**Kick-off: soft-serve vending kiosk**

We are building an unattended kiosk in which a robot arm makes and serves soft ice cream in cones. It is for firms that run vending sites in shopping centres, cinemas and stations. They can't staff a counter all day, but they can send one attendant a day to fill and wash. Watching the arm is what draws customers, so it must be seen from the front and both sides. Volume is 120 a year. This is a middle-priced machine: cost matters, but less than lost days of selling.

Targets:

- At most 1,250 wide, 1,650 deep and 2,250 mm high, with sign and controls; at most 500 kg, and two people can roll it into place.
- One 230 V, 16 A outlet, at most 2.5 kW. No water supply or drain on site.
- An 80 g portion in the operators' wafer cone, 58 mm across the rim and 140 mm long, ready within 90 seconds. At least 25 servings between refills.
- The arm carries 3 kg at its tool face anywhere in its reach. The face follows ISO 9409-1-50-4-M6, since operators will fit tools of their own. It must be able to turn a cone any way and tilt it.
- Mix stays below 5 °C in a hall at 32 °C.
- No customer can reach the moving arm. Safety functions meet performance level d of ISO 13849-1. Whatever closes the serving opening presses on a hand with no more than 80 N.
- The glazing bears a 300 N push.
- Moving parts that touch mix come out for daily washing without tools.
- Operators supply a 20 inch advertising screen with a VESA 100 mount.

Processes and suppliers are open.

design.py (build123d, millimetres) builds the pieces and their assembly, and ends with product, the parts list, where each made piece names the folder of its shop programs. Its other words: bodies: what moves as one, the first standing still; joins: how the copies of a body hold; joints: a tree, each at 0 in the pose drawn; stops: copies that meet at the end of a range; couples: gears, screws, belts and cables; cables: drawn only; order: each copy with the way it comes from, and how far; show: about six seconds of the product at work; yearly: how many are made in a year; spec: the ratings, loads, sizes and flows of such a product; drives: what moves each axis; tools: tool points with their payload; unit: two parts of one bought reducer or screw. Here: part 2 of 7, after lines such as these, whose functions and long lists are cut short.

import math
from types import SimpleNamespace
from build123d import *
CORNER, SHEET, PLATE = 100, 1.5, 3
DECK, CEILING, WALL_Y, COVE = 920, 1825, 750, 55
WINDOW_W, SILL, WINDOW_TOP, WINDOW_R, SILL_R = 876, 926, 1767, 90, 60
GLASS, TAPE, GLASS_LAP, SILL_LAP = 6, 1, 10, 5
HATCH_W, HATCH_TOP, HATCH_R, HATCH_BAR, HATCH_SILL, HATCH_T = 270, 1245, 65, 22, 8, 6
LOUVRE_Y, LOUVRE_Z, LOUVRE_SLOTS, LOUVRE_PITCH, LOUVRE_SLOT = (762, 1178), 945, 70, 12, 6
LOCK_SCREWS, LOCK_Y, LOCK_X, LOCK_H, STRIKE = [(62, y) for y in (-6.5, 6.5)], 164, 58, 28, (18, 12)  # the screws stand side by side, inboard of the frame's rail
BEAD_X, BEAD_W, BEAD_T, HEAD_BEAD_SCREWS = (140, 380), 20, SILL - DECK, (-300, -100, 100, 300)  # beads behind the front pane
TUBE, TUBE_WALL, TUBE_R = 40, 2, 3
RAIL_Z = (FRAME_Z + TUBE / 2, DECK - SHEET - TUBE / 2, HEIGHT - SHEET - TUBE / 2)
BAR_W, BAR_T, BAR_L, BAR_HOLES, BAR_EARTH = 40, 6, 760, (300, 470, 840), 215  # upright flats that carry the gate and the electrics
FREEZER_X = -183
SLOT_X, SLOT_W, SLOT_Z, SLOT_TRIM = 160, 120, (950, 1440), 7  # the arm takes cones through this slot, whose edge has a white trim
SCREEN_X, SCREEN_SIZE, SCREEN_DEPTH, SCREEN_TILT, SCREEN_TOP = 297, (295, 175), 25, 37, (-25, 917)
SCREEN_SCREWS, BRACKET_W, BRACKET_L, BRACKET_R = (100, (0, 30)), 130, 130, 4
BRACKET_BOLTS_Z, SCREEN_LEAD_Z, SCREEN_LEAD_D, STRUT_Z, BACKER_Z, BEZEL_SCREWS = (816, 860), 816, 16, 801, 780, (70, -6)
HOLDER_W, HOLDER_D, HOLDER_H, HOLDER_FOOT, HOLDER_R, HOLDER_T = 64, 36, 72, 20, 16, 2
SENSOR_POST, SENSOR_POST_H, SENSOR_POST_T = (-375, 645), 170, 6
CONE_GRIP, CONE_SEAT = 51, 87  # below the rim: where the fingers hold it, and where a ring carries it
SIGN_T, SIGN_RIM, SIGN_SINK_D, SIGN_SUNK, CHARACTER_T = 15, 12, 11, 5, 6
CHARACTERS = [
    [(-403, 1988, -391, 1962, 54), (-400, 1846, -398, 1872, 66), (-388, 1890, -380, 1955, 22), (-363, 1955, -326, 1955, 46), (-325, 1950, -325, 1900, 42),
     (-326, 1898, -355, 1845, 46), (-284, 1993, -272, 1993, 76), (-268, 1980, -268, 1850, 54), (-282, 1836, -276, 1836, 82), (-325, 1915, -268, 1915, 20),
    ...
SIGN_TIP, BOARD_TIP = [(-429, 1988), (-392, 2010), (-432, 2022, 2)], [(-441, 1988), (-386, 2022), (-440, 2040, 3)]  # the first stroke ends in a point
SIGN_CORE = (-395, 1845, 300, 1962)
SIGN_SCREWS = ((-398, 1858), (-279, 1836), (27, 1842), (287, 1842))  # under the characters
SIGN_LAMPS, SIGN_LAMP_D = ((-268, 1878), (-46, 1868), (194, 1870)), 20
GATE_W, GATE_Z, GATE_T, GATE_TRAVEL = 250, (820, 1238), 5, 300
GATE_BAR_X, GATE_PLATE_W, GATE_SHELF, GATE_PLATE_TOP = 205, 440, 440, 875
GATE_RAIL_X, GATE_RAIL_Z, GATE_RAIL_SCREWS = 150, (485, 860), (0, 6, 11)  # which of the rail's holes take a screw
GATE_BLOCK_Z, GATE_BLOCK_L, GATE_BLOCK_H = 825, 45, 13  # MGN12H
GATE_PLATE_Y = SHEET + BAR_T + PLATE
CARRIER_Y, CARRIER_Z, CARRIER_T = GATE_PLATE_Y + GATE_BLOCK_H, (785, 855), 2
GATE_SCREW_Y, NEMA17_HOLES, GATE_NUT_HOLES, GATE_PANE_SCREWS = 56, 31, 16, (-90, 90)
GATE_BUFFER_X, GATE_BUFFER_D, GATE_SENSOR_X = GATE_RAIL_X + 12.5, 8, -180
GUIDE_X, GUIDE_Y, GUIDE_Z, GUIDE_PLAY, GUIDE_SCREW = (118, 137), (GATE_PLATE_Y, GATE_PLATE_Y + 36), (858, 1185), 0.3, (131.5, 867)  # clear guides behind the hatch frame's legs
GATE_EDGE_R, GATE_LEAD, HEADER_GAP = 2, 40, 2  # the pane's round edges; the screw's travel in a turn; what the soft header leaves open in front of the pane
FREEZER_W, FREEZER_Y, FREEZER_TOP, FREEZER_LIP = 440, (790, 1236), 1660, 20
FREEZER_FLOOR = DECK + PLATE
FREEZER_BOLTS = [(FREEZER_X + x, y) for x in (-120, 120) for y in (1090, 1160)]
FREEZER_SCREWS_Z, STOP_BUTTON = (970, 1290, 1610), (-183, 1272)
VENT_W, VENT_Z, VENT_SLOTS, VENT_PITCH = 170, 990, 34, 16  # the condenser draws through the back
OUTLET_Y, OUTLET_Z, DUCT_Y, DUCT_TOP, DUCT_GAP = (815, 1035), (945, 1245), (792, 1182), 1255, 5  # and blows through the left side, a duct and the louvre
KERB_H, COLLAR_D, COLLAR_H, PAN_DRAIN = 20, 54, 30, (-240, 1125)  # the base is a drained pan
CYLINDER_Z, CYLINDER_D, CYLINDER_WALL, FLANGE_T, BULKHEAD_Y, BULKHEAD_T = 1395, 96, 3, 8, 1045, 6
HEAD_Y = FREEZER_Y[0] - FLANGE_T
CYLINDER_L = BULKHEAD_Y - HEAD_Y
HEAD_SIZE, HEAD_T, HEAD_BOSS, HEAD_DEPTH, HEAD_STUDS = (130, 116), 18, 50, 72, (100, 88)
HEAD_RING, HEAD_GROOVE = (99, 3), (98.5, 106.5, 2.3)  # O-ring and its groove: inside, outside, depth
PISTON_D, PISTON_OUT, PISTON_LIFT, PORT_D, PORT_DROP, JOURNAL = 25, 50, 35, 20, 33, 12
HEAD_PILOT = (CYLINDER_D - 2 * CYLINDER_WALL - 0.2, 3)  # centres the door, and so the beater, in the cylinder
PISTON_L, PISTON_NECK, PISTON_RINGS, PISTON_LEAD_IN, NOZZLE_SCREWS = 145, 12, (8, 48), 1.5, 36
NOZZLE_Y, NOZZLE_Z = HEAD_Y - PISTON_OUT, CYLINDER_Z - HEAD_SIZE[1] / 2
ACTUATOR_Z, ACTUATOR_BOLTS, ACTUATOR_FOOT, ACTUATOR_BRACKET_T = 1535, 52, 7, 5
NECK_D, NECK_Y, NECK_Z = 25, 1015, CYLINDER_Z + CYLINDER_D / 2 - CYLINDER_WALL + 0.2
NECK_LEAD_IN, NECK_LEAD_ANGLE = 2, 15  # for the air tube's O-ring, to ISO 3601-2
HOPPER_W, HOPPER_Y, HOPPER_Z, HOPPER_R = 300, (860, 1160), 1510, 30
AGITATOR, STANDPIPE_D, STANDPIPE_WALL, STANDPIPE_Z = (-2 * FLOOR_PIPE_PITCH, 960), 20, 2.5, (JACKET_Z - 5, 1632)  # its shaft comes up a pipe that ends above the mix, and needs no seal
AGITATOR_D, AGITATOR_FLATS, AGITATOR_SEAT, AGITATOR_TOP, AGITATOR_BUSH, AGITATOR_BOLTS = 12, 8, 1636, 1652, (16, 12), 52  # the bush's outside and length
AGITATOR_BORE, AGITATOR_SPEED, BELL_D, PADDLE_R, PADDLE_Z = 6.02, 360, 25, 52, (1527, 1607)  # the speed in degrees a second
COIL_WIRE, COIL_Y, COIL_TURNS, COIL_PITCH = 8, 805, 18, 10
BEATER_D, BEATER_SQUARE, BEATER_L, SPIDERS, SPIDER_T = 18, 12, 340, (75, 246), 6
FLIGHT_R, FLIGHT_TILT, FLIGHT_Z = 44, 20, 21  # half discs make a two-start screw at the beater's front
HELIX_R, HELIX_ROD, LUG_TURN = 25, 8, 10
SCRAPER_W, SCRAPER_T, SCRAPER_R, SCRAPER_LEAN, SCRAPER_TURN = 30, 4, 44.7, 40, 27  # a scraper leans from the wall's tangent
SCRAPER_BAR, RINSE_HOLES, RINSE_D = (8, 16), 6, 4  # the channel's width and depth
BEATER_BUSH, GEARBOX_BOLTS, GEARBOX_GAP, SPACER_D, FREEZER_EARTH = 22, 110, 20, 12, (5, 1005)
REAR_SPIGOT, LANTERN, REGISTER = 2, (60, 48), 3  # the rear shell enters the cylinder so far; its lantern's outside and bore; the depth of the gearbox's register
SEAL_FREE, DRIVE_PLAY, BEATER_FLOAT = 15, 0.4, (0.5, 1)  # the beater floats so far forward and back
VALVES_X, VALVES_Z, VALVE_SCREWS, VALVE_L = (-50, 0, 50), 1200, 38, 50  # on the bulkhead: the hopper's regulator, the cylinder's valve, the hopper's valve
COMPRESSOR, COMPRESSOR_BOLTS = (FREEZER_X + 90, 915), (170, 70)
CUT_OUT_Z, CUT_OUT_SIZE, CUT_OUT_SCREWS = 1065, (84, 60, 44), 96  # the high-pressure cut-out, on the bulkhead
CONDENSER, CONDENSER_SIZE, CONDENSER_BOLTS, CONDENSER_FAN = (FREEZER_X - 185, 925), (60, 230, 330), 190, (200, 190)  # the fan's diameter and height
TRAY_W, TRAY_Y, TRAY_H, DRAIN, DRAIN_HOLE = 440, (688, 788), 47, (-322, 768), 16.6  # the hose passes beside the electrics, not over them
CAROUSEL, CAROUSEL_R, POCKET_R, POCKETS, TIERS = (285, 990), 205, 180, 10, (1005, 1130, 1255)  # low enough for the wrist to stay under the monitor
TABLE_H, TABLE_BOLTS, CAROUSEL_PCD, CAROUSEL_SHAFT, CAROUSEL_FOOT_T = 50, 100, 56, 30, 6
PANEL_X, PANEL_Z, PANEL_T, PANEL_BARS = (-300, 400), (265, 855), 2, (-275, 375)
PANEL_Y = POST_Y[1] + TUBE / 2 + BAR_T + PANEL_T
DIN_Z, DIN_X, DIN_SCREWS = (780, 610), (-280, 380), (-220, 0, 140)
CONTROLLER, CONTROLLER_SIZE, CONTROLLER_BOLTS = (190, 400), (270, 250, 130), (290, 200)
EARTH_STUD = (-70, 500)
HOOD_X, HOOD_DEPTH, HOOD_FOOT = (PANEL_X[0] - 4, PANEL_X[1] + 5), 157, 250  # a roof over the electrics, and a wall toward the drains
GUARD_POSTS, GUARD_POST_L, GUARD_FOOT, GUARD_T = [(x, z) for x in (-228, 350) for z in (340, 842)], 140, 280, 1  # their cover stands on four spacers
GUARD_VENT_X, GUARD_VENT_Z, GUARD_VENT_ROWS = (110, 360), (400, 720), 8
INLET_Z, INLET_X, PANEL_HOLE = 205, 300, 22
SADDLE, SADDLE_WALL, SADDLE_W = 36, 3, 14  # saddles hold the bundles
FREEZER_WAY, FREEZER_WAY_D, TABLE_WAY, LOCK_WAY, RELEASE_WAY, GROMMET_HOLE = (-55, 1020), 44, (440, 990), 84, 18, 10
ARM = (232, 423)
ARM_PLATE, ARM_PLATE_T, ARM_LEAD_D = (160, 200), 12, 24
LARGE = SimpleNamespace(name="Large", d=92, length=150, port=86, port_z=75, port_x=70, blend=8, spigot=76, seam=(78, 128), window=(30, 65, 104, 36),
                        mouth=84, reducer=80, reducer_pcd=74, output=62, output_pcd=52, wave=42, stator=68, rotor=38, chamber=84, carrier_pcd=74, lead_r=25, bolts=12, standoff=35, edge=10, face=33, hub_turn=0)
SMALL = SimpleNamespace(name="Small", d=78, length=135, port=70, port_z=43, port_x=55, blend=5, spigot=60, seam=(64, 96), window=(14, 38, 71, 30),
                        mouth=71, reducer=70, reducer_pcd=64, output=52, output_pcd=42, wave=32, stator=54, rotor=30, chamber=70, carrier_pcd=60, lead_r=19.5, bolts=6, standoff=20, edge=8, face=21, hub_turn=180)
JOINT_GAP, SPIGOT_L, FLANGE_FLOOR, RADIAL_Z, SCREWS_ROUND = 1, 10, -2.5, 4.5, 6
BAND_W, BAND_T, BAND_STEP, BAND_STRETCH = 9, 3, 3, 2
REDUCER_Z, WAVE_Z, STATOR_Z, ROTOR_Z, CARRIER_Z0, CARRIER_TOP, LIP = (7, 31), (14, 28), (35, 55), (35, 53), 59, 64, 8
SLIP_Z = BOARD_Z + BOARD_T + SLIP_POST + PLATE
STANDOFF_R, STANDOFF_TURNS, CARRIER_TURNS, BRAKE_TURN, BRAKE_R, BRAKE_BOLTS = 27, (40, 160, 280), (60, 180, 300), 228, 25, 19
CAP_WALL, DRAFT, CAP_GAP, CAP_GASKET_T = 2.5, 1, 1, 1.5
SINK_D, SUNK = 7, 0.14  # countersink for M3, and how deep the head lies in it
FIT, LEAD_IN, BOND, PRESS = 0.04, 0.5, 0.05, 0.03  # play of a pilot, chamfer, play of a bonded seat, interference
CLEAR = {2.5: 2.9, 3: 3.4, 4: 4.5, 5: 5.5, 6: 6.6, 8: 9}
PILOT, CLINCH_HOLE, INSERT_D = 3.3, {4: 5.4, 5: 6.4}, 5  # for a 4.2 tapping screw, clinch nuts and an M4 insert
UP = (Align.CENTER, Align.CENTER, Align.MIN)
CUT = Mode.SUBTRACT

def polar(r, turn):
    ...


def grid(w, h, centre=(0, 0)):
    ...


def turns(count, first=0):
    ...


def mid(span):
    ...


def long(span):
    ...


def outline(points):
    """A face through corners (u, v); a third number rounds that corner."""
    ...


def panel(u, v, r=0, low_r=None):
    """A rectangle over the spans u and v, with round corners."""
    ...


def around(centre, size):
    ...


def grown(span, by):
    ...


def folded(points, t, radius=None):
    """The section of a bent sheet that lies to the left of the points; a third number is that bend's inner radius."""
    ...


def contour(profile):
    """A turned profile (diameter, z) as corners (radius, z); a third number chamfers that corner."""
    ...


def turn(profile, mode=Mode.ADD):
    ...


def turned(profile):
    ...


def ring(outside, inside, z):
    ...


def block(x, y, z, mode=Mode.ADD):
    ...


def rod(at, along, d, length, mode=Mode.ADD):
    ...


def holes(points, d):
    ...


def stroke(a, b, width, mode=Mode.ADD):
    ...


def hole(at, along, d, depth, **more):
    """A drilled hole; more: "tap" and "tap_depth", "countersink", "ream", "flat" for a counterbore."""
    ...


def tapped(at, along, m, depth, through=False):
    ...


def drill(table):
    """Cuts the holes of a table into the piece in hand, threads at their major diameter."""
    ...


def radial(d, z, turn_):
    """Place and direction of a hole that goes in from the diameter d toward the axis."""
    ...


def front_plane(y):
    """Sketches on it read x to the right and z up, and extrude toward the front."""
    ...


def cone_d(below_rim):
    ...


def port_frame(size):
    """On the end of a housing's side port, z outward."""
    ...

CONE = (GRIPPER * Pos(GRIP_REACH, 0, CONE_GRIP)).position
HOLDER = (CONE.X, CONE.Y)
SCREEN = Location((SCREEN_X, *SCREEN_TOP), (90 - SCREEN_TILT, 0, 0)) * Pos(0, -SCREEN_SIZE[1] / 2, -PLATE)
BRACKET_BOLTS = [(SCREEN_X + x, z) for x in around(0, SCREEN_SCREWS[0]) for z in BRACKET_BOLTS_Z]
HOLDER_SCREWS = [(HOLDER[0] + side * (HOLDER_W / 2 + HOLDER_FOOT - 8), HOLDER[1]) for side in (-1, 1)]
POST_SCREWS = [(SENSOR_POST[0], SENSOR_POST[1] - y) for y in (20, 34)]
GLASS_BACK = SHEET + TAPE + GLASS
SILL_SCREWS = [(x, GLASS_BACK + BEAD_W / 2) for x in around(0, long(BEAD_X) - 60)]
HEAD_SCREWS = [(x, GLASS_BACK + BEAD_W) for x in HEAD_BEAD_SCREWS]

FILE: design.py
def make_door_strike():
    """The latch's pawl drops into its window"""
    with BuildPart() as part:
        with BuildSketch(Plane.XZ):
            add(panel((0, STRIKE[0]), around(0, STRIKE[1])))
            add(panel((6, STRIKE[0] - 4), around(0, STRIKE[1] / 2), 1), mode=CUT)
        extrude(amount=PLATE / 2, both=True)
    return part.part


def window_outline(by):
    """The front pane with its notch for the hatch, drawn in by so much."""
    x, low, high = WINDOW_W / 2 + GLASS_LAP - by, SILL - SILL_LAP + by / 2, WINDOW_TOP + GLASS_LAP - by
    notch, top, r = HATCH_W / 2 - GLASS_LAP + by, HATCH_TOP - GLASS_LAP + by, HATCH_R - GLASS_LAP + by
    half = [(notch, top, r), (notch, low, 0), (x, low, SILL_R + GLASS_LAP - by), (x, high, WINDOW_R + GLASS_LAP - by)]
    return outline(half + [(-u, v, r) for u, v, r in half[::-1]])


def make_front_pane():
    with BuildPart() as part:
        extrude(front_plane(0) * window_outline(0), GLASS)
    return part.part


def make_window_tape():
    with BuildPart() as part:
        with BuildSketch(front_plane(0)):
            add(window_outline(0))
            add(window_outline(GLASS_LAP), mode=CUT)
        extrude(amount=TAPE)
    return part.part


def make_sill_bead():
    """Takes a push on the front pane, below the window's edge"""
    with BuildPart() as part:
        with BuildSketch():
            add(panel(around(0, long(BEAD_X)), (GLASS_BACK, GLASS_BACK + BEAD_W), 5, 1))
            holes(SILL_SCREWS, CLEAR[4])
        extrude(amount=BEAD_T)
    return part.part


def make_head_bead():
    """Hangs from the ceiling, and takes a push on the front pane through rubber pads"""
    y = GLASS_BACK + TAPE
    with BuildPart() as part:
        extrude(Plane.YZ * folded([(y + BEAD_W + 12, CEILING), (y, CEILING), (y, WINDOW_TOP)], PLATE), WINDOW_W / 2 - WINDOW_R, both=True)
        for x, at in HEAD_SCREWS:
            rod((x, at, CEILING), (0, 0, -1), CLEAR[4], PLATE, CUT)
    return part.part


def make_hatch_frame():
    with BuildPart() as part:
        with BuildSketch(front_plane(0)):
            add(panel(around(0, HATCH_W), (SILL, HATCH_TOP), HATCH_R, 0))
            add(panel(around(0, HATCH_W - 2 * HATCH_BAR), (SILL + HATCH_SILL, HATCH_TOP - HATCH_BAR), HATCH_R - HATCH_BAR, 3), mode=CUT)
        extrude(amount=HATCH_T)
    return part.part


# ---------------------------------------------------------------- Sign, screen, holder
def character(strokes, tip=None):
    with BuildPart() as part:
        with BuildSketch(front_plane(0)):
            for x0, z0, x1, z1, width in strokes:
                stroke((x0, z0), (x1, z1), width)
            if tip:
                add(outline(tip))
        extrude(amount=CHARACTER_T)
    return part.part


def make_left_character():
    return character(CHARACTERS[0], SIGN_TIP)


def make_middle_character():
    return character(CHARACTERS[1])


def make_right_character():
    return character(CHARACTERS[2])


SIGN_HOLES = [h for x, z in SIGN_SCREWS for h in (hole((x, -SIGN_T, z), (0, 1, 0), CLEAR[6], SIGN_T + 1), hole((x, -SIGN_T, z), (0, 1, 0), SIGN_SINK_D, SIGN_SUNK, flat=True))]


def make_sign_board():
    with BuildSketch() as blobs:
        add(panel(SIGN_CORE[::2], SIGN_CORE[1::2]))
        add(outline(BOARD_TIP))
        for x0, z0, x1, z1, width in (s for strokes in CHARACTERS for s in strokes if s[4] > 30):
            stroke((x0, z0), (x1, z1), width + 2 * SIGN_RIM)
    with BuildPart() as part:
        with BuildSketch(front_plane(0)):
            add(Face(blobs.face().outer_wire()))
            holes(SIGN_LAMPS, SIGN_LAMP_D)
        extrude(amount=SIGN_T)
        drill(SIGN_HOLES)
    return part.part


CASE_SCREWS = [(x, y) for x in around(0, SCREEN_SCREWS[0]) for y in SCREEN_SCREWS[1]]
SCREEN_LEAD = (0, 0)
BEZEL_HOLES = [hole((side * SCREEN_SIZE[0] / 2, y, BEZEL_SCREWS[1]), (-side, 0, 0), CLEAR[3], PLATE + 0.5, countersink=SINK_D) for side in (-1, 1) for y in around(0, 2 * BEZEL_SCREWS[0])]
SCREEN_BACK = SCREEN * Pos(0, 0, -SCREEN_DEPTH)
BRACKET_APEX = SCREEN_BACK.position.Z - SCREEN_BACK.position.Y / math.tan(math.radians(SCREEN_TILT))


def make_screen_case():
    """z = 0 is the rim that the touch panel lies on."""
    with BuildPart() as part:
        with BuildSketch():
            RectangleRounded(*SCREEN_SIZE, 10)
        extrude(amount=-SCREEN_DEPTH)
        fillet(part.faces().sort_by(Axis.Z)[0].edges(), 3)
        with BuildSketch():
            RectangleRounded(SCREEN_SIZE[0] - 2 * PLATE, SCREEN_SIZE[1] - 2 * PLATE, 10 - PLATE)
        extrude(amount=PLATE - SCREEN_DEPTH, mode=CUT)
        with BuildSketch(Plane.YZ):  # vents in both sides
            with Locations((0, -SCREEN_DEPTH / 2 + 1)), GridLocations(8, 0, 16, 1):
                SlotOverall(11, 3, rotation=90)
        extrude(amount=SCREEN_SIZE[0], both=True, mode=CUT)
        with BuildSketch(Plane.XY.offset(-SCREEN_DEPTH)):
            with Locations(*CASE_SCREWS):
                Circle(CLEAR[4] / 2)
            with Locations(SCREEN_LEAD):
                Circle(SCREEN_LEAD_D / 2)
        extrude(amount=PLATE, mode=CUT)
        drill(BEZEL_HOLES)
    return part.part


def make_screen_bracket():
    """One leg lies on the front skin, the other under the screen's case"""
    back, apex = SCREEN_BACK, BRACKET_APEX
    out, down = polar(BRACKET_L, 90 - SCREEN_TILT)
    with BuildPart() as part:
        extrude(Plane.YZ.offset(SCREEN_X) * folded([(0, apex - BRACKET_L), (0, apex), (-out, apex - down)], PLATE, BRACKET_R), BRACKET_W / 2, both=True)
        for (x, z), d in [*((p, 5) for p in BRACKET_BOLTS), ((SCREEN_X, SCREEN_LEAD_Z), SCREEN_LEAD_D)]:
            rod((x, 0, z), (0, -1, 0), d, PLATE, CUT)
        for p, d in [*((p, CLINCH_HOLE[4]) for p in CASE_SCREWS), (SCREEN_LEAD, SCREEN_LEAD_D)]:
            rod((back * Pos(*p, 0)).position, -Plane(back).z_dir, d, PLATE, CUT)
    return part.part


def make_screen_strut():
    """Closes the bracket's triangle"""
    tilt = math.radians(SCREEN_TILT)
    reach = (BRACKET_APEX - STRUT_Z - PLATE) * math.tan(tilt) - PLATE / math.cos(tilt)
    with BuildPart() as part:
        extrude(panel(around(0, BRACKET_W), (-reach, -PLATE)), PLATE)
    return part.part


def make_screen_backer():
    """Hangs from the deck behind the skin, and takes the bracket's pull"""
    with BuildPart() as part:
        with BuildSketch(front_plane(0)):
            add(panel(around(SCREEN_X, BRACKET_W), (BACKER_Z, DECK - SHEET), 0, 5))
            holes(BRACKET_BOLTS, CLEAR[5])
            holes([(SCREEN_X, SCREEN_LEAD_Z)], SCREEN_LEAD_D)
        extrude(amount=PLATE)
    return part.part


def make_cone_holder():
    x, toe = HOLDER_W / 2, HOLDER_W / 2 + HOLDER_FOOT
    with BuildPart() as part:
        inner, top = x - HOLDER_T, HOLDER_H - HOLDER_T
        section = folded([(-toe, 0), (-inner, 0), (-inner, top, HOLDER_R), (inner, top, HOLDER_R), (inner, 0), (toe, 0)], HOLDER_T)
        extrude(Plane.XZ * section, HOLDER_D / 2, both=True)
        rod((0, 0, top), (0, 0, 1), round(cone_d(CONE.Z - DECK - HOLDER_H) + 0.5), HOLDER_T, CUT)
        for at, _ in HOLDER_SCREWS:
            rod((at - HOLDER[0], 0, 0), (0, 0, 1), CLEAR[4], HOLDER_T, CUT)
    return part.part


def make_sensor_post():
    with BuildPart() as part:
        extrude(Plane.YZ * folded([(-44, 0), (0, 0), (0, SENSOR_POST_H + 40)], SENSOR_POST_T), 11, both=True)
        for _, y in POST_SCREWS:
            rod((0, y - SENSOR_POST[1], 0), (0, 0, 1), CLEAR[4], SENSOR_POST_T, CUT)
        for z in (10, 32):
            rod((0, 0, SENSOR_POST_H + z), (0, -1, 0), 3, SENSOR_POST_T, CUT)
    return part.part


# ---------------------------------------------------------------- Gate
GATE_PANE_Z = mid((GATE_Z[0], CARRIER_Z[1]))
GATE_BUFFERS = [(GATE_BUFFER_X, GATE_BLOCK_Z + (GATE_BLOCK_L + GATE_BUFFER_D) / 2), (GATE_BUFFER_X, GATE_BLOCK_Z - GATE_TRAVEL - (GATE_BLOCK_L + GATE_BUFFER_D) / 2)]
GATE_SENSORS = [(GATE_SENSOR_X, CARRIER_Z[1] - 8), (GATE_SENSOR_X, CARRIER_Z[0] - GATE_TRAVEL + 8)]  # inductive: each sees the carrier's edge arrive, across 1 mm
GATE_SWITCH = (-GATE_SENSOR_X, GATE_SENSORS[0][1])  # tells the safety relay that the gate is shut
GATE_RAIL_HOLES = [GATE_RAIL_Z[0] + 12.5 + 25 * k for k in range(long(GATE_RAIL_Z) // 25)]
GATE_RAIL_BOLTS = [GATE_RAIL_HOLES[k] for k in GATE_RAIL_SCREWS]
GATE_BOLTS = [(side * GATE_BAR_X, z) for side in (-1, 1) for z in BAR_HOLES[1:]]
BLOCK_BOLTS = [(side * GATE_RAIL_X + x, GATE_BLOCK_Z + z) for side in (-1, 1) for x, z in grid(20, 20)]


def gate_outline():
    return panel(around(0, GATE_W), GATE_Z, HATCH_R - GLASS_LAP, 3)


def make_gate_pane():
    with BuildPart() as part:
        with BuildSketch(front_plane(0)):
            add(gate_outline())
            holes([(x, GATE_PANE_Z) for x in GATE_PANE_SCREWS], INSERT_D)
        extrude(amount=GATE_T)
        fillet([e for face in part.faces().filter_by(Axis.Y) for e in face.outer_wire().edges()], GATE_EDGE_R)
    return part.part


GUIDE_SLOT = (GATE_W / 2 + 0.5 - mid(GUIDE_X), grown((CARRIER_Y - GATE_T, CARRIER_Y), GUIDE_PLAY))
GUIDE_SCREWS = [(side * GUIDE_SCREW[0], GUIDE_SCREW[1]) for side in (-1, 1)]


def guide_hole(side):
    return [hole((side * (GUIDE_SCREW[0] - mid(GUIDE_X)), GUIDE_Y[1], GUIDE_SCREW[1]), (0, -1, 0), CLEAR[4], long(GUIDE_Y) + 1)]


def gate_guide(side):
    """The pane runs in its slot. A push on the pane goes into the deck, through which it stands, and into the gate's plate at its foot."""
    with BuildPart() as part:
        block(around(0, long(GUIDE_X)), GUIDE_Y, GUIDE_Z)
        block(sorted((side * GUIDE_SLOT[0], -side * long(GUIDE_X))), GUIDE_SLOT[1], GUIDE_Z, CUT)
        drill(guide_hole(side))
    return part.part


def make_left_guide():
    return gate_guide(-1)


def make_right_guide():
    return gate_guide(1)


def make_gate_plate():
    y = GATE_PLATE_Y - PLATE
    with BuildPart() as part:
        extrude(Plane.YZ * folded([(y, GATE_PLATE_TOP), (y, GATE_SHELF), (GATE_SCREW_Y + 25, GATE_SHELF)], PLATE), GATE_PLATE_W / 2, both=True)
        with BuildSketch(front_plane(GATE_PLATE_Y)):
            with Locations(*GATE_BOLTS):
                Circle(CLEAR[5] / 2)
            with Locations(*[(side * GATE_RAIL_X, z) for side in (-1, 1) for z in GATE_RAIL_BOLTS], *GATE_BUFFERS, *[(x, z + dz) for x, z in (*GATE_SENSORS, GATE_SWITCH) for dz in (-9, 9)]):
                Circle(3 / 2)
            with Locations(*GUIDE_SCREWS):
                Circle(4 / 2)
            add(panel(around(0, 220), (GATE_SHELF + 60, GATE_PLATE_TOP - 50), 20))
        extrude(amount=PLATE, mode=CUT)
        with BuildSketch(Plane.XY.offset(GATE_SHELF)):
            stroke((0, GATE_SCREW_Y), (0, GATE_SCREW_Y + 40), 22.5)
            with Locations(*grid(NEMA17_HOLES, NEMA17_HOLES, (0, GATE_SCREW_Y))):  # NEMA 17
                Circle(CLEAR[3] / 2)
        extrude(amount=PLATE, mode=CUT)
    return part.part


def make_gate_carrier():
    with BuildPart() as part:
        section = folded([(CARRIER_Y, CARRIER_Z[1]), (CARRIER_Y, CARRIER_Z[0]), (GATE_SCREW_Y + 14, CARRIER_Z[0])], CARRIER_T)
        extrude(Plane.YZ * section, -GATE_SENSOR_X + 8, both=True)
        with BuildSketch(front_plane(CARRIER_Y)):
            with Locations(*BLOCK_BOLTS):
                Circle(CLEAR[3] / 2)
            with Locations(*[(x, GATE_PANE_Z) for x in GATE_PANE_SCREWS]):
                Circle(CLEAR[4] / 2)
        extrude(amount=-CARRIER_T, mode=CUT)
        with BuildSketch(Plane.XY.offset(CARRIER_Z[0])):
            stroke((0, GATE_SCREW_Y), (0, GATE_SCREW_Y + 30), 8.6)
            with Locations(*[(x, GATE_SCREW_Y) for x in around(0, GATE_NUT_HOLES)]):
                Circle(CLEAR[3] / 2)
        extrude(amount=CARRIER_T, mode=CUT)
    return part.part


PANEL_BOLTS = [(x, z) for x in PANEL_BARS for z in BAR_HOLES[::2]]
PANEL_NUTS_AT = [*((x, z) for x in DIN_SCREWS for z in DIN_Z), *grid(*CONTROLLER_BOLTS, CONTROLLER), EARTH_STUD, *GUARD_POSTS]
BEARER_X, FREEZER_BEARER_X = around(ARM[0], ARM_PLATE[0] + TUBE), around(FREEZER_X, FREEZER_W - 2 * TUBE)
UNDER_RAILS, FRONT_RUN, REAR_RUN = RAIL_Z[1] - TUBE / 2, BEARER_X[1], FREEZER_BEARER_X[1]  # where the cable bundles run


def make_electrical_plate():
    with BuildPart() as part:
        with BuildSketch(front_plane(0)):
            add(panel(PANEL_X, PANEL_Z, 5))
            holes(PANEL_BOLTS, CLEAR[5])
            holes(PANEL_NUTS_AT, CLINCH_HOLE[4])
        extrude(amount=PANEL_T)
    return part.part


def make_drip_hood():
    left, right = HOOD_X
    with BuildPart() as part:
        extrude(front_plane(PANEL_Y - PANEL_T) * folded([(right, UNDER_RAILS), (left, UNDER_RAILS), (left, HOOD_FOOT)], SHEET), -HOOD_DEPTH)
    return part.part


def make_electrics_cover():
    """Shuts the hood toward the rear doors and the tank. Air comes in by the slots at its dry end, and from below"""
    top = UNDER_RAILS - SHEET - 1
    with BuildPart() as part:
        with BuildSketch(front_plane(0)):
            add(panel((HOOD_X[0] + SHEET + 1, HOOD_X[1]), (GUARD_FOOT, top), 3))
            add(panel(around(REAR_RUN, SADDLE + 6), (UNDER_RAILS - SADDLE - 3, UNDER_RAILS), 0, 5), mode=CUT)
            holes(GUARD_POSTS, CLEAR[4])
            with Locations(*[(mid(GUARD_VENT_X), z) for z in GUARD_VENT_Z]), GridLocations(long(GUARD_VENT_X) / 2 + 6, LOUVRE_PITCH, 2, GUARD_VENT_ROWS):
                SlotOverall(long(GUARD_VENT_X) / 2 - 6, LOUVRE_SLOT, mode=CUT)
        extrude(amount=-GUARD_T)
    return part.part


FREEZER_HALF = FREEZER_W / 2 - SHEET
SIDE_SCREWS = [(y, z) for y in grown(FREEZER_Y, -13) for z in FREEZER_SCREWS_Z]
COMPRESSOR_FEET = grid(*COMPRESSOR_BOLTS, COMPRESSOR)
CONDENSER_FEET = [(CONDENSER[0] + 40, CONDENSER[1] + y) for y in around(0, CONDENSER_BOLTS)]
PROBE = (0, HOPPER_Y[1] - 40)  # in the hopper's floor


def freezer_end(y, way, openings):
    """Front or back panel, with a lip at each side for the side panels' screws."""
    points = [(-FREEZER_HALF, y + way * FREEZER_LIP), (-FREEZER_HALF, y), (FREEZER_HALF, y), (FREEZER_HALF, y + way * FREEZER_LIP)]
    with BuildPart() as part:
        extrude(Plane.XY.offset(FREEZER_FLOOR) * folded(points[::way], SHEET), FREEZER_TOP - SHEET - FREEZER_FLOOR)
        for (x, z), d in openings:
            rod((x, y, z), (0, way, 0), d, SHEET, CUT)
        for z in FREEZER_SCREWS_Z:
            rod((-FREEZER_HALF, y + way * 13, z), (1, 0, 0), PILOT, 2 * FREEZER_HALF, CUT)
    return part.part


def make_freezer_front():
    return freezer_end(FREEZER_Y[0], 1, [((0, CYLINDER_Z), CYLINDER_D + 0.5), ((STOP_BUTTON[0] - FREEZER_X, STOP_BUTTON[1]), PANEL_HOLE)])


def make_freezer_back():
    with BuildPart() as part:
        add(freezer_end(FREEZER_Y[1], -1, []))
        with BuildSketch(front_plane(FREEZER_Y[1])):
            with Locations(*[(x, VENT_Z + k * VENT_PITCH) for x in around(0, VENT_W + 20) for k in range(VENT_SLOTS)]):
                SlotOverall(VENT_W, VENT_PITCH / 2)
        extrude(amount=SHEET, mode=CUT)
    return part.part


def freezer_side(outlet):
    with BuildPart() as part:
        with BuildSketch(Plane.YZ):
            add(panel(FREEZER_Y, (FREEZER_FLOOR, FREEZER_TOP - SHEET), 2))
            holes(SIDE_SCREWS, CLEAR[4])
            if outlet:
                add(panel(OUTLET_Y, OUTLET_Z, 5), mode=CUT)
        extrude(amount=SHEET)
    return part.part


def make_freezer_side():
    return freezer_side(outlet=False)


def make_condenser_side():
    return freezer_side(outlet=True)


def make_pan_kerb():
    """Two of them lap inside the lips of the front and the back, and make the base a pan."""
    with BuildPart() as part:
        extrude(Plane.YZ * panel(grown(FREEZER_Y, -FREEZER_LIP / 4), (FREEZER_FLOOR, FREEZER_FLOOR + KERB_H)), SHEET / 2, both=True)
    return part.part


def make_pan_collar():
    """Keeps the pan's water out of the cable way."""
    with BuildPart() as part:
        turn(ring(COLLAR_D, COLLAR_D - 2 * SHEET, (0, COLLAR_H)))
    return part.part


def make_freezer_base():
    with BuildPart() as part:
        with BuildSketch():
            add(panel(around(FREEZER_X, FREEZER_W), FREEZER_Y, 3))
            holes(FREEZER_BOLTS, CLEAR[5])
            holes(COMPRESSOR_FEET + CONDENSER_FEET, 5)
            holes([FREEZER_EARTH], 4)
            holes([FREEZER_WAY], FREEZER_WAY_D)
            holes([PAN_DRAIN], DRAIN_HOLE)
        extrude(amount=PLATE)
    return part.part


def make_freezer_top():
    with BuildPart() as part:
        with BuildSketch():
            add(panel(around(0, FREEZER_W), FREEZER_Y, 3))
            add(panel(around(0, HOPPER_W - 2 * SHEET), HOPPER_Y, 2), mode=CUT)
        extrude(amount=SHEET)
    return part.part


def make_bulkhead():
    """Carries the cylinder's rear shell, the gear motor, the refrigerant's valves and the pressure cut-out."""
    with BuildPart() as part:
        with BuildSketch(front_plane(0)):
            half, top = GEARBOX_BOLTS / 2 + 20, CYLINDER_Z + GEARBOX_BOLTS / 2 + 20
            add(panel((-half, half), (FREEZER_FLOOR, top), 10, 0))
            holes([(0, CYLINDER_Z)], CYLINDER_D + 0.4)
            holes([*((x + dx, VALVES_Z) for x in VALVES_X for dx in around(0, VALVE_SCREWS)), *((x, CUT_OUT_Z) for x in around(0, CUT_OUT_SCREWS))], 4)
            holes(grid(GEARBOX_BOLTS, GEARBOX_BOLTS, (0, CYLINDER_Z)), CLEAR[6])
        extrude(amount=BULKHEAD_T)
    return part.part


LANTERN_END = BULKHEAD_T + GEARBOX_GAP + REGISTER - 0.5
REAR_SHELL = [(BEATER_BUSH, -REAR_SPIGOT), (HEAD_PILOT[0] + 0.1, -REAR_SPIGOT), (HEAD_PILOT[0] + 0.1, 0), (CYLINDER_D, 0), (CYLINDER_D, BULKHEAD_T), (LANTERN[0] - FIT, BULKHEAD_T),
              (LANTERN[0] - FIT, LANTERN_END, LEAD_IN), (LANTERN[1], LANTERN_END), (LANTERN[1], BULKHEAD_T), (BEATER_BUSH, BULKHEAD_T, LEAD_IN)]
LANTERN_DRAIN = [hole(*radial(LANTERN[0], BULKHEAD_T + 7, 90), 10, 8)]

def make_rear_shell():
    """Closes the cylinder, whose seam is welded through the spigot. The beater's seal runs on its face; the bush's seat and the lantern that centres the gearbox are turned in one chucking."""
    with BuildPart() as part:
        turn(REAR_SHELL)
        drill(LANTERN_DRAIN)
    return part.part


LEAK_TRAY, LEAK_SPOUT = (32, GEARBOX_BOLTS / 2 + 12), (8, 5, 14)  # top and bottom, below the beater's axis; the spout's outside, bore and length


def make_leak_tray():
    """Hangs on the gearbox's lower spacers, in the open gap behind the bulkhead; +y is down."""
    top, bottom = LEAK_TRAY
    outside, bore, length = LEAK_SPOUT
    with BuildPart() as part:
        with BuildSketch():
            add(panel(around(0, GEARBOX_BOLTS + 24), LEAK_TRAY, 8))
            holes([(x, GEARBOX_BOLTS / 2) for x in around(0, GEARBOX_BOLTS)], SPACER_D + 0.4)
        extrude(amount=GEARBOX_GAP)
        with BuildSketch(Plane.XY.offset(1.2)):
            add(outline([(-44, top), (44, top), (44, bottom - 12, 4), (0, bottom - 2, 4), (-44, bottom - 12, 4)]))
        extrude(amount=GEARBOX_GAP - 3.2, mode=CUT)
        rod((0, bottom, GEARBOX_GAP / 2), (0, 1, 0), outside, length)
        rod((0, top, GEARBOX_GAP / 2), (0, 1, 0), bore, bottom - top + length, CUT)
    return part.part


def make_cylinder_flange():
    with BuildPart() as part:
        with BuildSketch():
            RectangleRounded(*HEAD_SIZE, 8)
            Circle(CYLINDER_D / 2 + 0.2, mode=CUT)
            holes(grid(*HEAD_STUDS), 8)
        extrude(amount=FLANGE_T)
    return part.part


CYLINDER_HOLES = [hole(*radial(CYLINDER_D, NECK_Y - HEAD_Y, -90), NECK_D, 8)]


def make_cylinder():
    """Honed tube, its bore H9, its ends ground to length."""
    with BuildPart() as part:
        turn(ring(CYLINDER_D, CYLINDER_D - 2 * CYLINDER_WALL, (0, CYLINDER_L)))
        drill(CYLINDER_HOLES)
    return part.part


NECK_L, NECK_BORE = HOPPER_Z + SHEET - NECK_Z, NECK_D - 2 * SHEET
NECK_MOUTH = NECK_BORE + 2 * NECK_LEAD_IN * math.tan(math.radians(NECK_LEAD_ANGLE))
FEED_NECK = [(NECK_BORE, 0), (NECK_D, 0), (NECK_D, NECK_L), (NECK_MOUTH, NECK_L), (NECK_BORE, NECK_L - NECK_LEAD_IN)]


def make_feed_neck():
    """Its mouth is wider than the air tube's O-ring, and closes on it gently."""
    with BuildPart() as part:
        turn(FEED_NECK)
    return part.part


def make_evaporator():
    with BuildPart() as part:
        turn(ring(CYLINDER_D + 2 * COIL_WIRE + 0.1, CYLINDER_D + 0.1, (0, COIL_TURNS * COIL_PITCH + COIL_WIRE)))
    return part.part


def make_hopper():
    x, top = HOPPER_W / 2, FREEZER_TOP - SHEET
    with BuildPart() as part:
        extrude(front_plane(HOPPER_Y[1]) * folded([(-x, top), (-x, HOPPER_Z), (x, HOPPER_Z), (x, top)], SHEET, HOPPER_R), long(HOPPER_Y))
        rod((0, NECK_Y, HOPPER_Z), (0, 0, 1), NECK_D + 0.2, SHEET, CUT)
        rod((*PROBE, HOPPER_Z), (0, 0, 1), 12, SHEET, CUT)
        rod((*AGITATOR, HOPPER_Z), (0, 0, 1), STANDPIPE_D + 0.2, SHEET, CUT)
    return part.part


def make_hopper_end():
    with BuildPart() as part:
        extrude(front_plane(0) * panel(around(0, HOPPER_W), (HOPPER_Z, FREEZER_TOP - SHEET), 0, HOPPER_R + SHEET), SHEET)
    return part.part


STANDPIPE_BORE, MOTOR_FACE = STANDPIPE_D - 2 * STANDPIPE_WALL, STANDPIPE_Z[0] - PLATE
STANDPIPE_HOLES = [hole((0, 0, long(STANDPIPE_Z)), (0, 0, -1), AGITATOR_BUSH[0] - 0.2, AGITATOR_BUSH[1] + 2, ream=AGITATOR_BUSH[0])]
AGITATOR_SCREWS = [(0, y) for y in around(0, AGITATOR_BOLTS)]


def make_standpipe():
    with BuildPart() as part:
        turn(ring(STANDPIPE_D, STANDPIPE_BORE, (0, long(STANDPIPE_Z))))
        drill(STANDPIPE_HOLES)
    return part.part


def make_standpipe_foot():
    """Its hole centres the agitator's motor."""
    with BuildPart() as part:
        with BuildSketch():
            RectangleRounded(30, AGITATOR_BOLTS + 14, 6)
            holes([(0, 0)], STANDPIPE_BORE)
            holes(AGITATOR_SCREWS, 4)
        extrude(amount=PLATE)
    return part.part


AGITATOR_SHAFT = [(0, STANDPIPE_Z[0]), (AGITATOR_D, STANDPIPE_Z[0], LEAD_IN), (AGITATOR_D, AGITATOR_TOP, 1), (0, AGITATOR_TOP)]
AGITATOR_SCREW_Z = STANDPIPE_Z[0] + 8
AGITATOR_HOLES = [hole((0, 0, STANDPIPE_Z[0]), (0, 0, 1), 5.8, 18, ream=AGITATOR_BORE), tapped(*radial(AGITATOR_D, AGITATOR_SCREW_Z, 0), 3, 3.5, through=True)]


def make_agitator_shaft():
    """Sits on the motor's shaft, with a set screw on its flat."""
    with BuildPart() as part:
        turn(AGITATOR_SHAFT)
        for side in (-1, 1):  # two flats drive the cap
            block(around(0, AGITATOR_D), sorted((side * AGITATOR_FLATS / 2, side * AGITATOR_D)), (AGITATOR_SEAT, AGITATOR_TOP), CUT)
        drill(AGITATOR_HOLES)
    return part.part


def make_agitator_cap():
    with BuildSketch() as socket:
        Circle(AGITATOR_D / 2 + 0.15)
        Rectangle(BELL_D, AGITATOR_FLATS + 0.3, mode=Mode.INTERSECT)
    with BuildPart() as part:
        with BuildSketch():
            Circle(BELL_D / 2)
            add(socket.face(), mode=CUT)
        extrude(amount=PLATE)
    return part.part


def make_agitator_bell():
    """Hangs over the standpipe. With its cap and paddles it lifts off for washing."""
    with BuildPart() as part:
        turn(ring(BELL_D, BELL_D - 2 * SHEET, (0, AGITATOR_SEAT - PADDLE_Z[0])))
    return part.part


def make_agitator_paddle():
    with BuildPart() as part:
        extrude(Plane.XZ * outline([(BELL_D / 2, 0), (PADDLE_R, 0, 10), (PADDLE_R, long(PADDLE_Z), 10), (BELL_D / 2, long(PADDLE_Z))]), SHEET / 2, both=True)
    return part.part


def lid_plate(by):
    with BuildPart() as part:
        with BuildSketch():
            add(panel(around(0, HOPPER_W - 2 * SHEET + 2 * by), grown(HOPPER_Y, by), 15))
            holes([(0, mid(HOPPER_Y))], CLEAR[5])
        extrude(amount=GATE_T)
    return part.part


def make_hopper_lid():
    return lid_plate(12)


def make_lid_locator():
    """Under the lid; it drops into the hopper's mouth."""
    return lid_plate(-1)


AIR_TUBE = [(10, -30), (NECK_BORE - 0.4, -30, 1), (NECK_BORE - 0.4, -20), (NECK_BORE - 3.2, -20), (NECK_BORE - 3.2, -17.2), (NECK_BORE - 0.4, -17.2), (NECK_BORE - 0.4, 0),
            (NECK_D + 3, 0), (NECK_D + 3, 6), (18, 6), (18, 110, 1), (10, 110)]
AIR_HOLES = [hole(*radial(18, 14, 0), 4, 6)]  # meters the mix


def make_air_tube():
    with BuildPart() as part:
        turn(AIR_TUBE)
        drill(AIR_HOLES)
    return part.part


HEAD_HOLES = [hole((0, 0, HEAD_PILOT[1]), (0, 0, -1), JOURNAL, 16, flat=True), hole((0, PORT_DROP, HEAD_PILOT[1]), (0, 0, -1), PORT_D, PISTON_OUT + HEAD_PILOT[1] - 3),
              *(hole((x, y, 0), (0, 0, -1), CLEAR[8], HEAD_T + 1) for x, y in grid(*HEAD_STUDS))]
NOZZLE_HOLES = [tapped((x, HEAD_SIZE[1] / 2, -PISTON_OUT), (0, -1, 0), 4, 12) for x in around(0, NOZZLE_SCREWS)]


def make_dispensing_door():
    """z = 0 is the face on the cylinder's flange, +y is down."""
    with BuildPart() as part:
        with BuildSketch():
            Rectangle(*HEAD_SIZE)
        extrude(amount=-HEAD_T)
        block(around(0, HEAD_BOSS), around(0, HEAD_SIZE[1]), (-HEAD_DEPTH, 0))
        rod((0, 0, 0), (0, 0, 1), *HEAD_PILOT)
        turn(ring(HEAD_GROOVE[1], HEAD_GROOVE[0], (-HEAD_GROOVE[2], 0)), CUT)
        rod((0, -HEAD_SIZE[1] / 2, -PISTON_OUT), (0, 1, 0), PISTON_D, HEAD_SIZE[1], CUT)
        chamfer(part.edges().filter_by(GeomType.CIRCLE).group_by(Axis.Y)[0], PISTON_LEAD_IN)
        drill(HEAD_HOLES + NOZZLE_HOLES)  # the port's edge is scraped round, since the lower piston ring passes it
    return part.part


PISTON_RING, PISTON_GROOVE = (20, 2.65), (20.6, 3.6)  # O-ring; its groove's diameter and width
PISTON = [(0, 0), (PISTON_D - 0.2, 0, 1),
          *(p for z in PISTON_RINGS for p in ((PISTON_D - 0.2, z - PISTON_GROOVE[1] / 2), (PISTON_GROOVE[0], z - PISTON_GROOVE[1] / 2),
                                              (PISTON_GROOVE[0], z + PISTON_GROOVE[1] / 2), (PISTON_D - 0.2, z + PISTON_GROOVE[1] / 2))),
          (PISTON_D - 0.2, PISTON_L - 20, 1), (PISTON_NECK, PISTON_L - 20), (PISTON_NECK, PISTON_L, 1), (0, PISTON_L)]
PISTON_HOLES = [hole(*radial(PISTON_NECK, PISTON_L - 10, 0), 5.1, PISTON_NECK + 1)]


def make_draw_piston():
    with BuildPart() as part:
        turn(PISTON)
        drill(PISTON_HOLES)
    return part.part


def make_star_nozzle():
    with BuildPart() as part:
        with BuildSketch():
            RectangleRounded(HEAD_BOSS, 40, 5)
            add(outline([(*polar(5.5 if k % 2 else 12.5, a), 1) for k, a in enumerate(turns(12, 30))]), mode=CUT)
            holes([(x, 0) for x in around(0, NOZZLE_SCREWS)], CLEAR[4])
        extrude(amount=SHEET)
    return part.part


def make_actuator_bracket():
    """Stands on the cylinder's flange, so that the valve's force doesn't pass through the thin front."""
    with BuildPart() as part:
        section = folded([(FREEZER_Y[0], CYLINDER_Z + HEAD_SIZE[1] / 2), (FREEZER_Y[0], ACTUATOR_Z), (NOZZLE_Y - 24, ACTUATOR_Z)], ACTUATOR_BRACKET_T)
        extrude(Plane.YZ * section, 35, both=True)
        for x, d in ((0, 24.5), *((x, 5) for x in around(0, ACTUATOR_BOLTS))):
            rod((x, NOZZLE_Y, ACTUATOR_Z), (0, 0, -1), d, ACTUATOR_BRACKET_T, CUT)
    return part.part


GEARBOX_FACE = CYLINDER_L + BULKHEAD_T + GEARBOX_GAP
SQUARE_FROM = GEARBOX_FACE + 8
BEATER_SHAFT = [(0, -12), (JOURNAL - 0.2, -12, 1), (JOURNAL - 0.2, HEAD_PILOT[1] + BEATER_FLOAT[0]), (BEATER_D, HEAD_PILOT[1] + BEATER_FLOAT[0]),
                (BEATER_D, SQUARE_FROM, 1), (15, SQUARE_FROM), (15, BEATER_L, 0.5), (0, BEATER_L)]
SEAL_FACE = CYLINDER_L - REAR_SPIGOT
SEAL_L = SEAL_FACE - SPIDERS[1] - SPIDER_T / 2  # as fitted, between the rear spider and the rear shell


def make_beater_shaft():
    with BuildPart() as part:
        turn(BEATER_SHAFT)
        for side in (-1, 1):  # two flats drive it
            block(around(0, 20), sorted((side * BEATER_SQUARE / 2, side * 10)), (SQUARE_FROM + 6, BEATER_L), CUT)
    return part.part


FLIGHT_RISE = 2 * FLIGHT_R * math.tan(math.radians(FLIGHT_TILT))


def make_beater_flight():
    """Half a disc, stretched so that it fills the cylinder when it is tilted about x."""
    stretch, edge = 1 / math.cos(math.radians(FLIGHT_TILT)), 0.5
    rim, root = FLIGHT_R * stretch - 0.6, BEATER_D / 2 * stretch + 0.6
    with BuildPart() as part:
        with BuildSketch():
            with BuildLine():
                ThreePointArc((edge, -rim), (FLIGHT_R - 0.6, 0), (edge, rim))
                Line((edge, rim), (edge, root))
                ThreePointArc((edge, root), (BEATER_D / 2 + 0.1, 0), (edge, -root))
                Line((edge, -root), (edge, -rim))
            make_face()
        extrude(amount=PLATE / 2, both=True)
    return part.part


# A scraper's frame: its edge is the origin, and its face lies along -x. The ice that runs up that face presses the edge on the wall
BLADES = [Rot(0, 0, SCRAPER_TURN + a) * Pos(SCRAPER_R, 0) * Rot(0, 0, 90 - SCRAPER_LEAN) for a in turns(2)]
SCRAPER_HEEL = Pos(-SCRAPER_W - SHEET, -SCRAPER_T / 2)


def make_beater_spider():
    with BuildPart() as part:
        with BuildSketch():
            Circle(BEATER_D / 2 + 6)
            for blade in BLADES:
                stroke((0, 0), tuple((blade * SCRAPER_HEEL).position)[:2], 12)
                add(blade * panel((-SCRAPER_W - 4, -13), around(-SCRAPER_T / 2, SCRAPER_BAR[0] + 1), 2))
            add(outline([(0, 0), *((*polar(HELIX_R + 7, a), 1) for a in around(90, 2 * LUG_TURN))]))  # the helix ends on this lug
            Circle(BEATER_D / 2 + 0.1, mode=CUT)
        extrude(amount=SPIDER_T / 2, both=True)
    return part.part


HELIX_TURNS = 3 - 2 * LUG_TURN / 360
HELIX_PITCH = long(SPIDERS) / HELIX_TURNS


def make_beater_helix():
    with BuildPart() as part:
        with BuildLine():
            Helix(HELIX_PITCH, HELIX_PITCH * HELIX_TURNS, HELIX_R)
        with BuildSketch(Plane.XZ):
            with Locations((HELIX_R, 0)):
                Circle(HELIX_ROD / 2)
        sweep(is_frenet=True)
    return part.part


SCRAPER_BAR_L = long(SPIDERS) - SPIDER_T
SCRAPER_L = SCRAPER_BAR_L - 0.6
SCRAPER = [(0, 0), (-SCRAPER_W, 0), (-SCRAPER_W, -SCRAPER_T), (-6.5, -SCRAPER_T), (0, -0.3)]


def make_scraper():
    with BuildPart() as part:
        extrude(outline(SCRAPER), SCRAPER_L)
    return part.part


RINSING = [hole((0, 0, (k + 0.5) * SCRAPER_BAR_L / RINSE_HOLES), (0, 1, 0), RINSE_D, SHEET + 1) for k in range(RINSE_HOLES)]


def make_scraper_bar():
    """A channel from spider to spider. It is so deep that the cylinder's wall shuts the scraper in; on a drawn beater the scraper slides out for washing."""
    width, depth = SCRAPER_BAR
    with BuildPart() as part:
        block(around(0, width), (0, depth), (0, SCRAPER_BAR_L))
        block(around(0, width - 2 * SHEET), (SHEET, depth), (0, SCRAPER_BAR_L), CUT)
        drill(RINSING)
    return part.part


def trough(drain_x):
    y = long(TRAY_Y) / 2
    with BuildPart() as part:
        extrude(Plane.YZ * folded([(-y, TRAY_H), (-y, 0), (y, 0), (y, TRAY_H)], SHEET, 5), TRAY_W / 2 - SHEET, both=True)
        rod((drain_x, DRAIN[1] - mid(TRAY_Y), 0), (0, 0, 1), DRAIN_HOLE, SHEET, CUT)
    return part.part


def make_drip_trough():
    return trough(DRAIN[0] - FREEZER_X)


def make_tray_plinth():
    """A trough that is turned over."""
    return trough(FREEZER_X - DRAIN[0])


def make_tray_end():
    with BuildPart() as part:
        extrude(Plane.YZ * panel(around(0, long(TRAY_Y)), (0, 2 * TRAY_H), 2), SHEET)
    return part.part


def make_drip_grate():
    with BuildPart() as part:
        with BuildSketch():
            RectangleRounded(TRAY_W, long(TRAY_Y), 3)
            with GridLocations(16, 0, 25, 1):
                SlotOverall(long(TRAY_Y) - 24, 8, rotation=90, mode=CUT)
        extrude(amount=SHEET)
    return part.part


# ---------------------------------------------------------------- Carousel
POCKET_D = round(cone_d(CONE_SEAT), 1)
PICK_TURN = 180 + math.degrees(math.atan2(CAROUSEL[1] - WALL_Y, CAROUSEL[0] - SLOT_X))  # the waiting pocket's throat points through the middle of the slot
CAROUSEL_Z = DECK + TABLE_H + CAROUSEL_FOOT_T
CAROUSEL_L = TIERS[-1] + 10 - CAROUSEL_Z


def make_carousel_disc():
    with BuildPart() as part:
        with BuildSketch():
            Circle(CAROUSEL_R)
            Circle(CAROUSEL_SHAFT / 2 + 0.1, mode=CUT)
            holes([polar(CAROUSEL_R / 2, a) for a in turns(POCKETS // 2)], 80)
            holes([polar(CAROUSEL_PCD / 2, a) for a in turns(4)], 10)  # the foot's screws and a long key pass through every tier
            holes([polar(POCKET_R, a) for a in turns(POCKETS)], POCKET_D)
            for a in turns(POCKETS):  # a lifted cone leaves by the throat
                stroke(polar(POCKET_R + 5, a), polar(CAROUSEL_R + 5, a), POCKET_D - 6, CUT)
        extrude(amount=-PLATE)
    return part.part


def make_carousel_shaft():
    with BuildPart() as part:
        turn(ring(CAROUSEL_SHAFT, CAROUSEL_SHAFT - 2 * TUBE_WALL, (0, CAROUSEL_L)))
    return part.part


def make_carousel_foot():
    with BuildPart() as part:
        with BuildSketch():
            Circle(CAROUSEL_PCD / 2 + 9)
            holes([(0, 0)], 10)
            holes([polar(CAROUSEL_PCD / 2, a) for a in turns(4)], CLEAR[5])
        extrude(amount=CAROUSEL_FOOT_T)
    return part.part


# ---------------------------------------------------------------- Arm: housings and links
def rebate(size):
    return size.port - BAND_STEP


def moved(table, place):
    turned = Location((0, 0, 0), place.orientation)
    return [h | dict(at=list((place * Pos(*h["at"])).position), along=list((turned * Pos(*h["along"])).position)) for h in table]


def port_holes(outside, spigot, place=Location()):
    """Countersunk radial holes in a port that ends at z = 0 and lies below it."""
    return moved([hole(*radial(outside, -RADIAL_Z, a), CLEAR[3], (outside - spigot) / 2 + 0.5, countersink=SINK_D) for a in turns(SCREWS_ROUND)], place)


def spigot_holes(size, z, wall):
    return [tapped(*radial(size.spigot, z, a), 3, wall, through=True) for a in turns(SCREWS_ROUND)]


def cut_port(size, place, depth):
    """Bore and band seat of a port."""
    for profile in ([(0, -depth), (size.spigot, -depth), (size.spigot, -LEAD_IN), (size.spigot + 2 * LEAD_IN, 0), (0, 0)], ring(size.port + 4, rebate(size), (-BAND_W, 0))):
        add(place * Solid.revolve(Plane.XZ * outline(contour(profile)), 360, Axis.Z), mode=CUT)


def seam_plane(size):
    """The slanted seam between housing and cap, which is highest over the port."""
    return Plane((0, 0, mid(size.seam)), x_dir=(size.d, 0, long(size.seam)), z_dir=(-long(size.seam), 0, size.d))


def housing_skin(size, z, port_x):
    with BuildPart() as part:
        with Locations((0, 0, z[0])):
            Cylinder(size.d / 2, long(z), rotation=(0, 0, 180), align=UP)
        with BuildSketch(Plane.YZ):
            with Locations((0, size.port_z)):
                Circle(size.port / 2)
        extrude(amount=port_x)
        fillet(part.edges().filter_by(GeomType.BSPLINE), size.blend)
    return part.part


def housing_bores(size):
    """Diameter and the height up to which it runs: mouth, reducer seat, stator seat, carrier pilot, chamber."""
    return [(size.mouth, REDUCER_Z[0]), (size.reducer, REDUCER_Z[1]), (size.stator, STATOR_Z[1]), (size.stator - LIP, CARRIER_Z0), (size.chamber, size.length)]


def reducer_bolts(size):
    return [polar(size.reducer_pcd / 2, a) for a in turns(size.bolts, 180 / size.bolts)]


def output_bolts(size):
    return [polar(size.output_pcd / 2, a) for a in turns(size.bolts, 180 / size.bolts)]


def housing_taps(size):
    return ([tapped((x, y, REDUCER_Z[1]), (0, 0, 1), 3, 7.5) for x, y in reducer_bolts(size)],
            [tapped((*polar(size.carrier_pcd / 2, a), CARRIER_Z0), (0, 0, -1), 3, 6.5) for a in CARRIER_TURNS])


def housing(size):
    width, low, high, floor = size.window
    bores = housing_bores(size)
    with BuildPart() as part:
        add(housing_skin(size, (JOINT_GAP, size.length), size.port_x))
        split(bisect_by=seam_plane(size), keep=Keep.BOTTOM)
        steps = [p for (d, top), (_, bottom) in zip(bores, [(0, 0), *bores]) for p in ((d, bottom), (d, top))]
        steps[2], steps[4] = (*steps[2], LEAD_IN * 0.8), (*steps[4], LEAD_IN)
        turn([(0, 0), *steps, (0, size.length)], CUT)
        cut_port(size, port_frame(size), size.port_x - size.d / 2)
        extrude(Plane.YZ.offset(floor) * panel(around(0, width), (low, high), 6), size.d / 2 - floor, mode=CUT)  # cable window
        drill([*sum(housing_taps(size), []), *port_holes(rebate(size), size.spigot, port_frame(size))])
    return part.part


def make_large_housing():
    return housing(LARGE)


def make_small_housing():
    return housing(SMALL)


def cap_seat(size):
    return SLIP_Z + size.standoff


def cap_plane(size):
    """The cap's rim, which leaves room for the gasket."""
    return seam_plane(size).offset(CAP_GAP)


def cap_wall(size, z):
    """The cap's radius, which is the housing's in the middle of the seam."""
    return size.d / 2 - (z - mid(size.seam)) * math.tan(math.radians(DRAFT))


def cap(size):
    top, seat, face, under = size.length, cap_seat(size), size.face, size.length - CAP_WALL - 0.5
    with BuildPart() as part:
        section = [(cap_wall(size, 0), 0), (cap_wall(size, top), top, size.edge), (face + 1, top), (face, top - 1), (face - 1, top - 1), (face - 2, top - 0.3), (0, top - 0.3),
                   (0, under), (cap_wall(size, under) - CAP_WALL, under, size.edge - CAP_WALL), (cap_wall(size, 0) - CAP_WALL, 0)]
        revolve(Plane.XZ * outline(section), Axis.Z)
        split(bisect_by=cap_plane(size), keep=Keep.TOP)
        with Locations(*[(*polar(STANDOFF_R, a), seat) for a in STANDOFF_TURNS]):  # bosses, each with a pilot for its spacer
            add(turned([(0, -1.5), (9, -1.5), (9.3, under - seat - 0.8), (10.9, under - seat), (10.9, under - seat + 1), (0, under - seat + 1)]))
            add(turned([(0, -2), (6.2, -2), (5.9, 0), (CLEAR[3], 0), (CLEAR[3], 3), (6, 3), (6.4, 13), (0, 13)]), mode=CUT)
    return part.part


def make_large_cap():
    return cap(LARGE)


def make_small_cap():
    return cap(SMALL)


def band_bore(size):
    return rebate(size) - BAND_STRETCH


def band(size):
    with BuildPart() as part:
        turn(ring(band_bore(size) + 2 * BAND_T, band_bore(size), (-BAND_W, 0)))
    return part.part


def make_large_band():
    return band(LARGE)


def make_small_band():
    return band(SMALL)
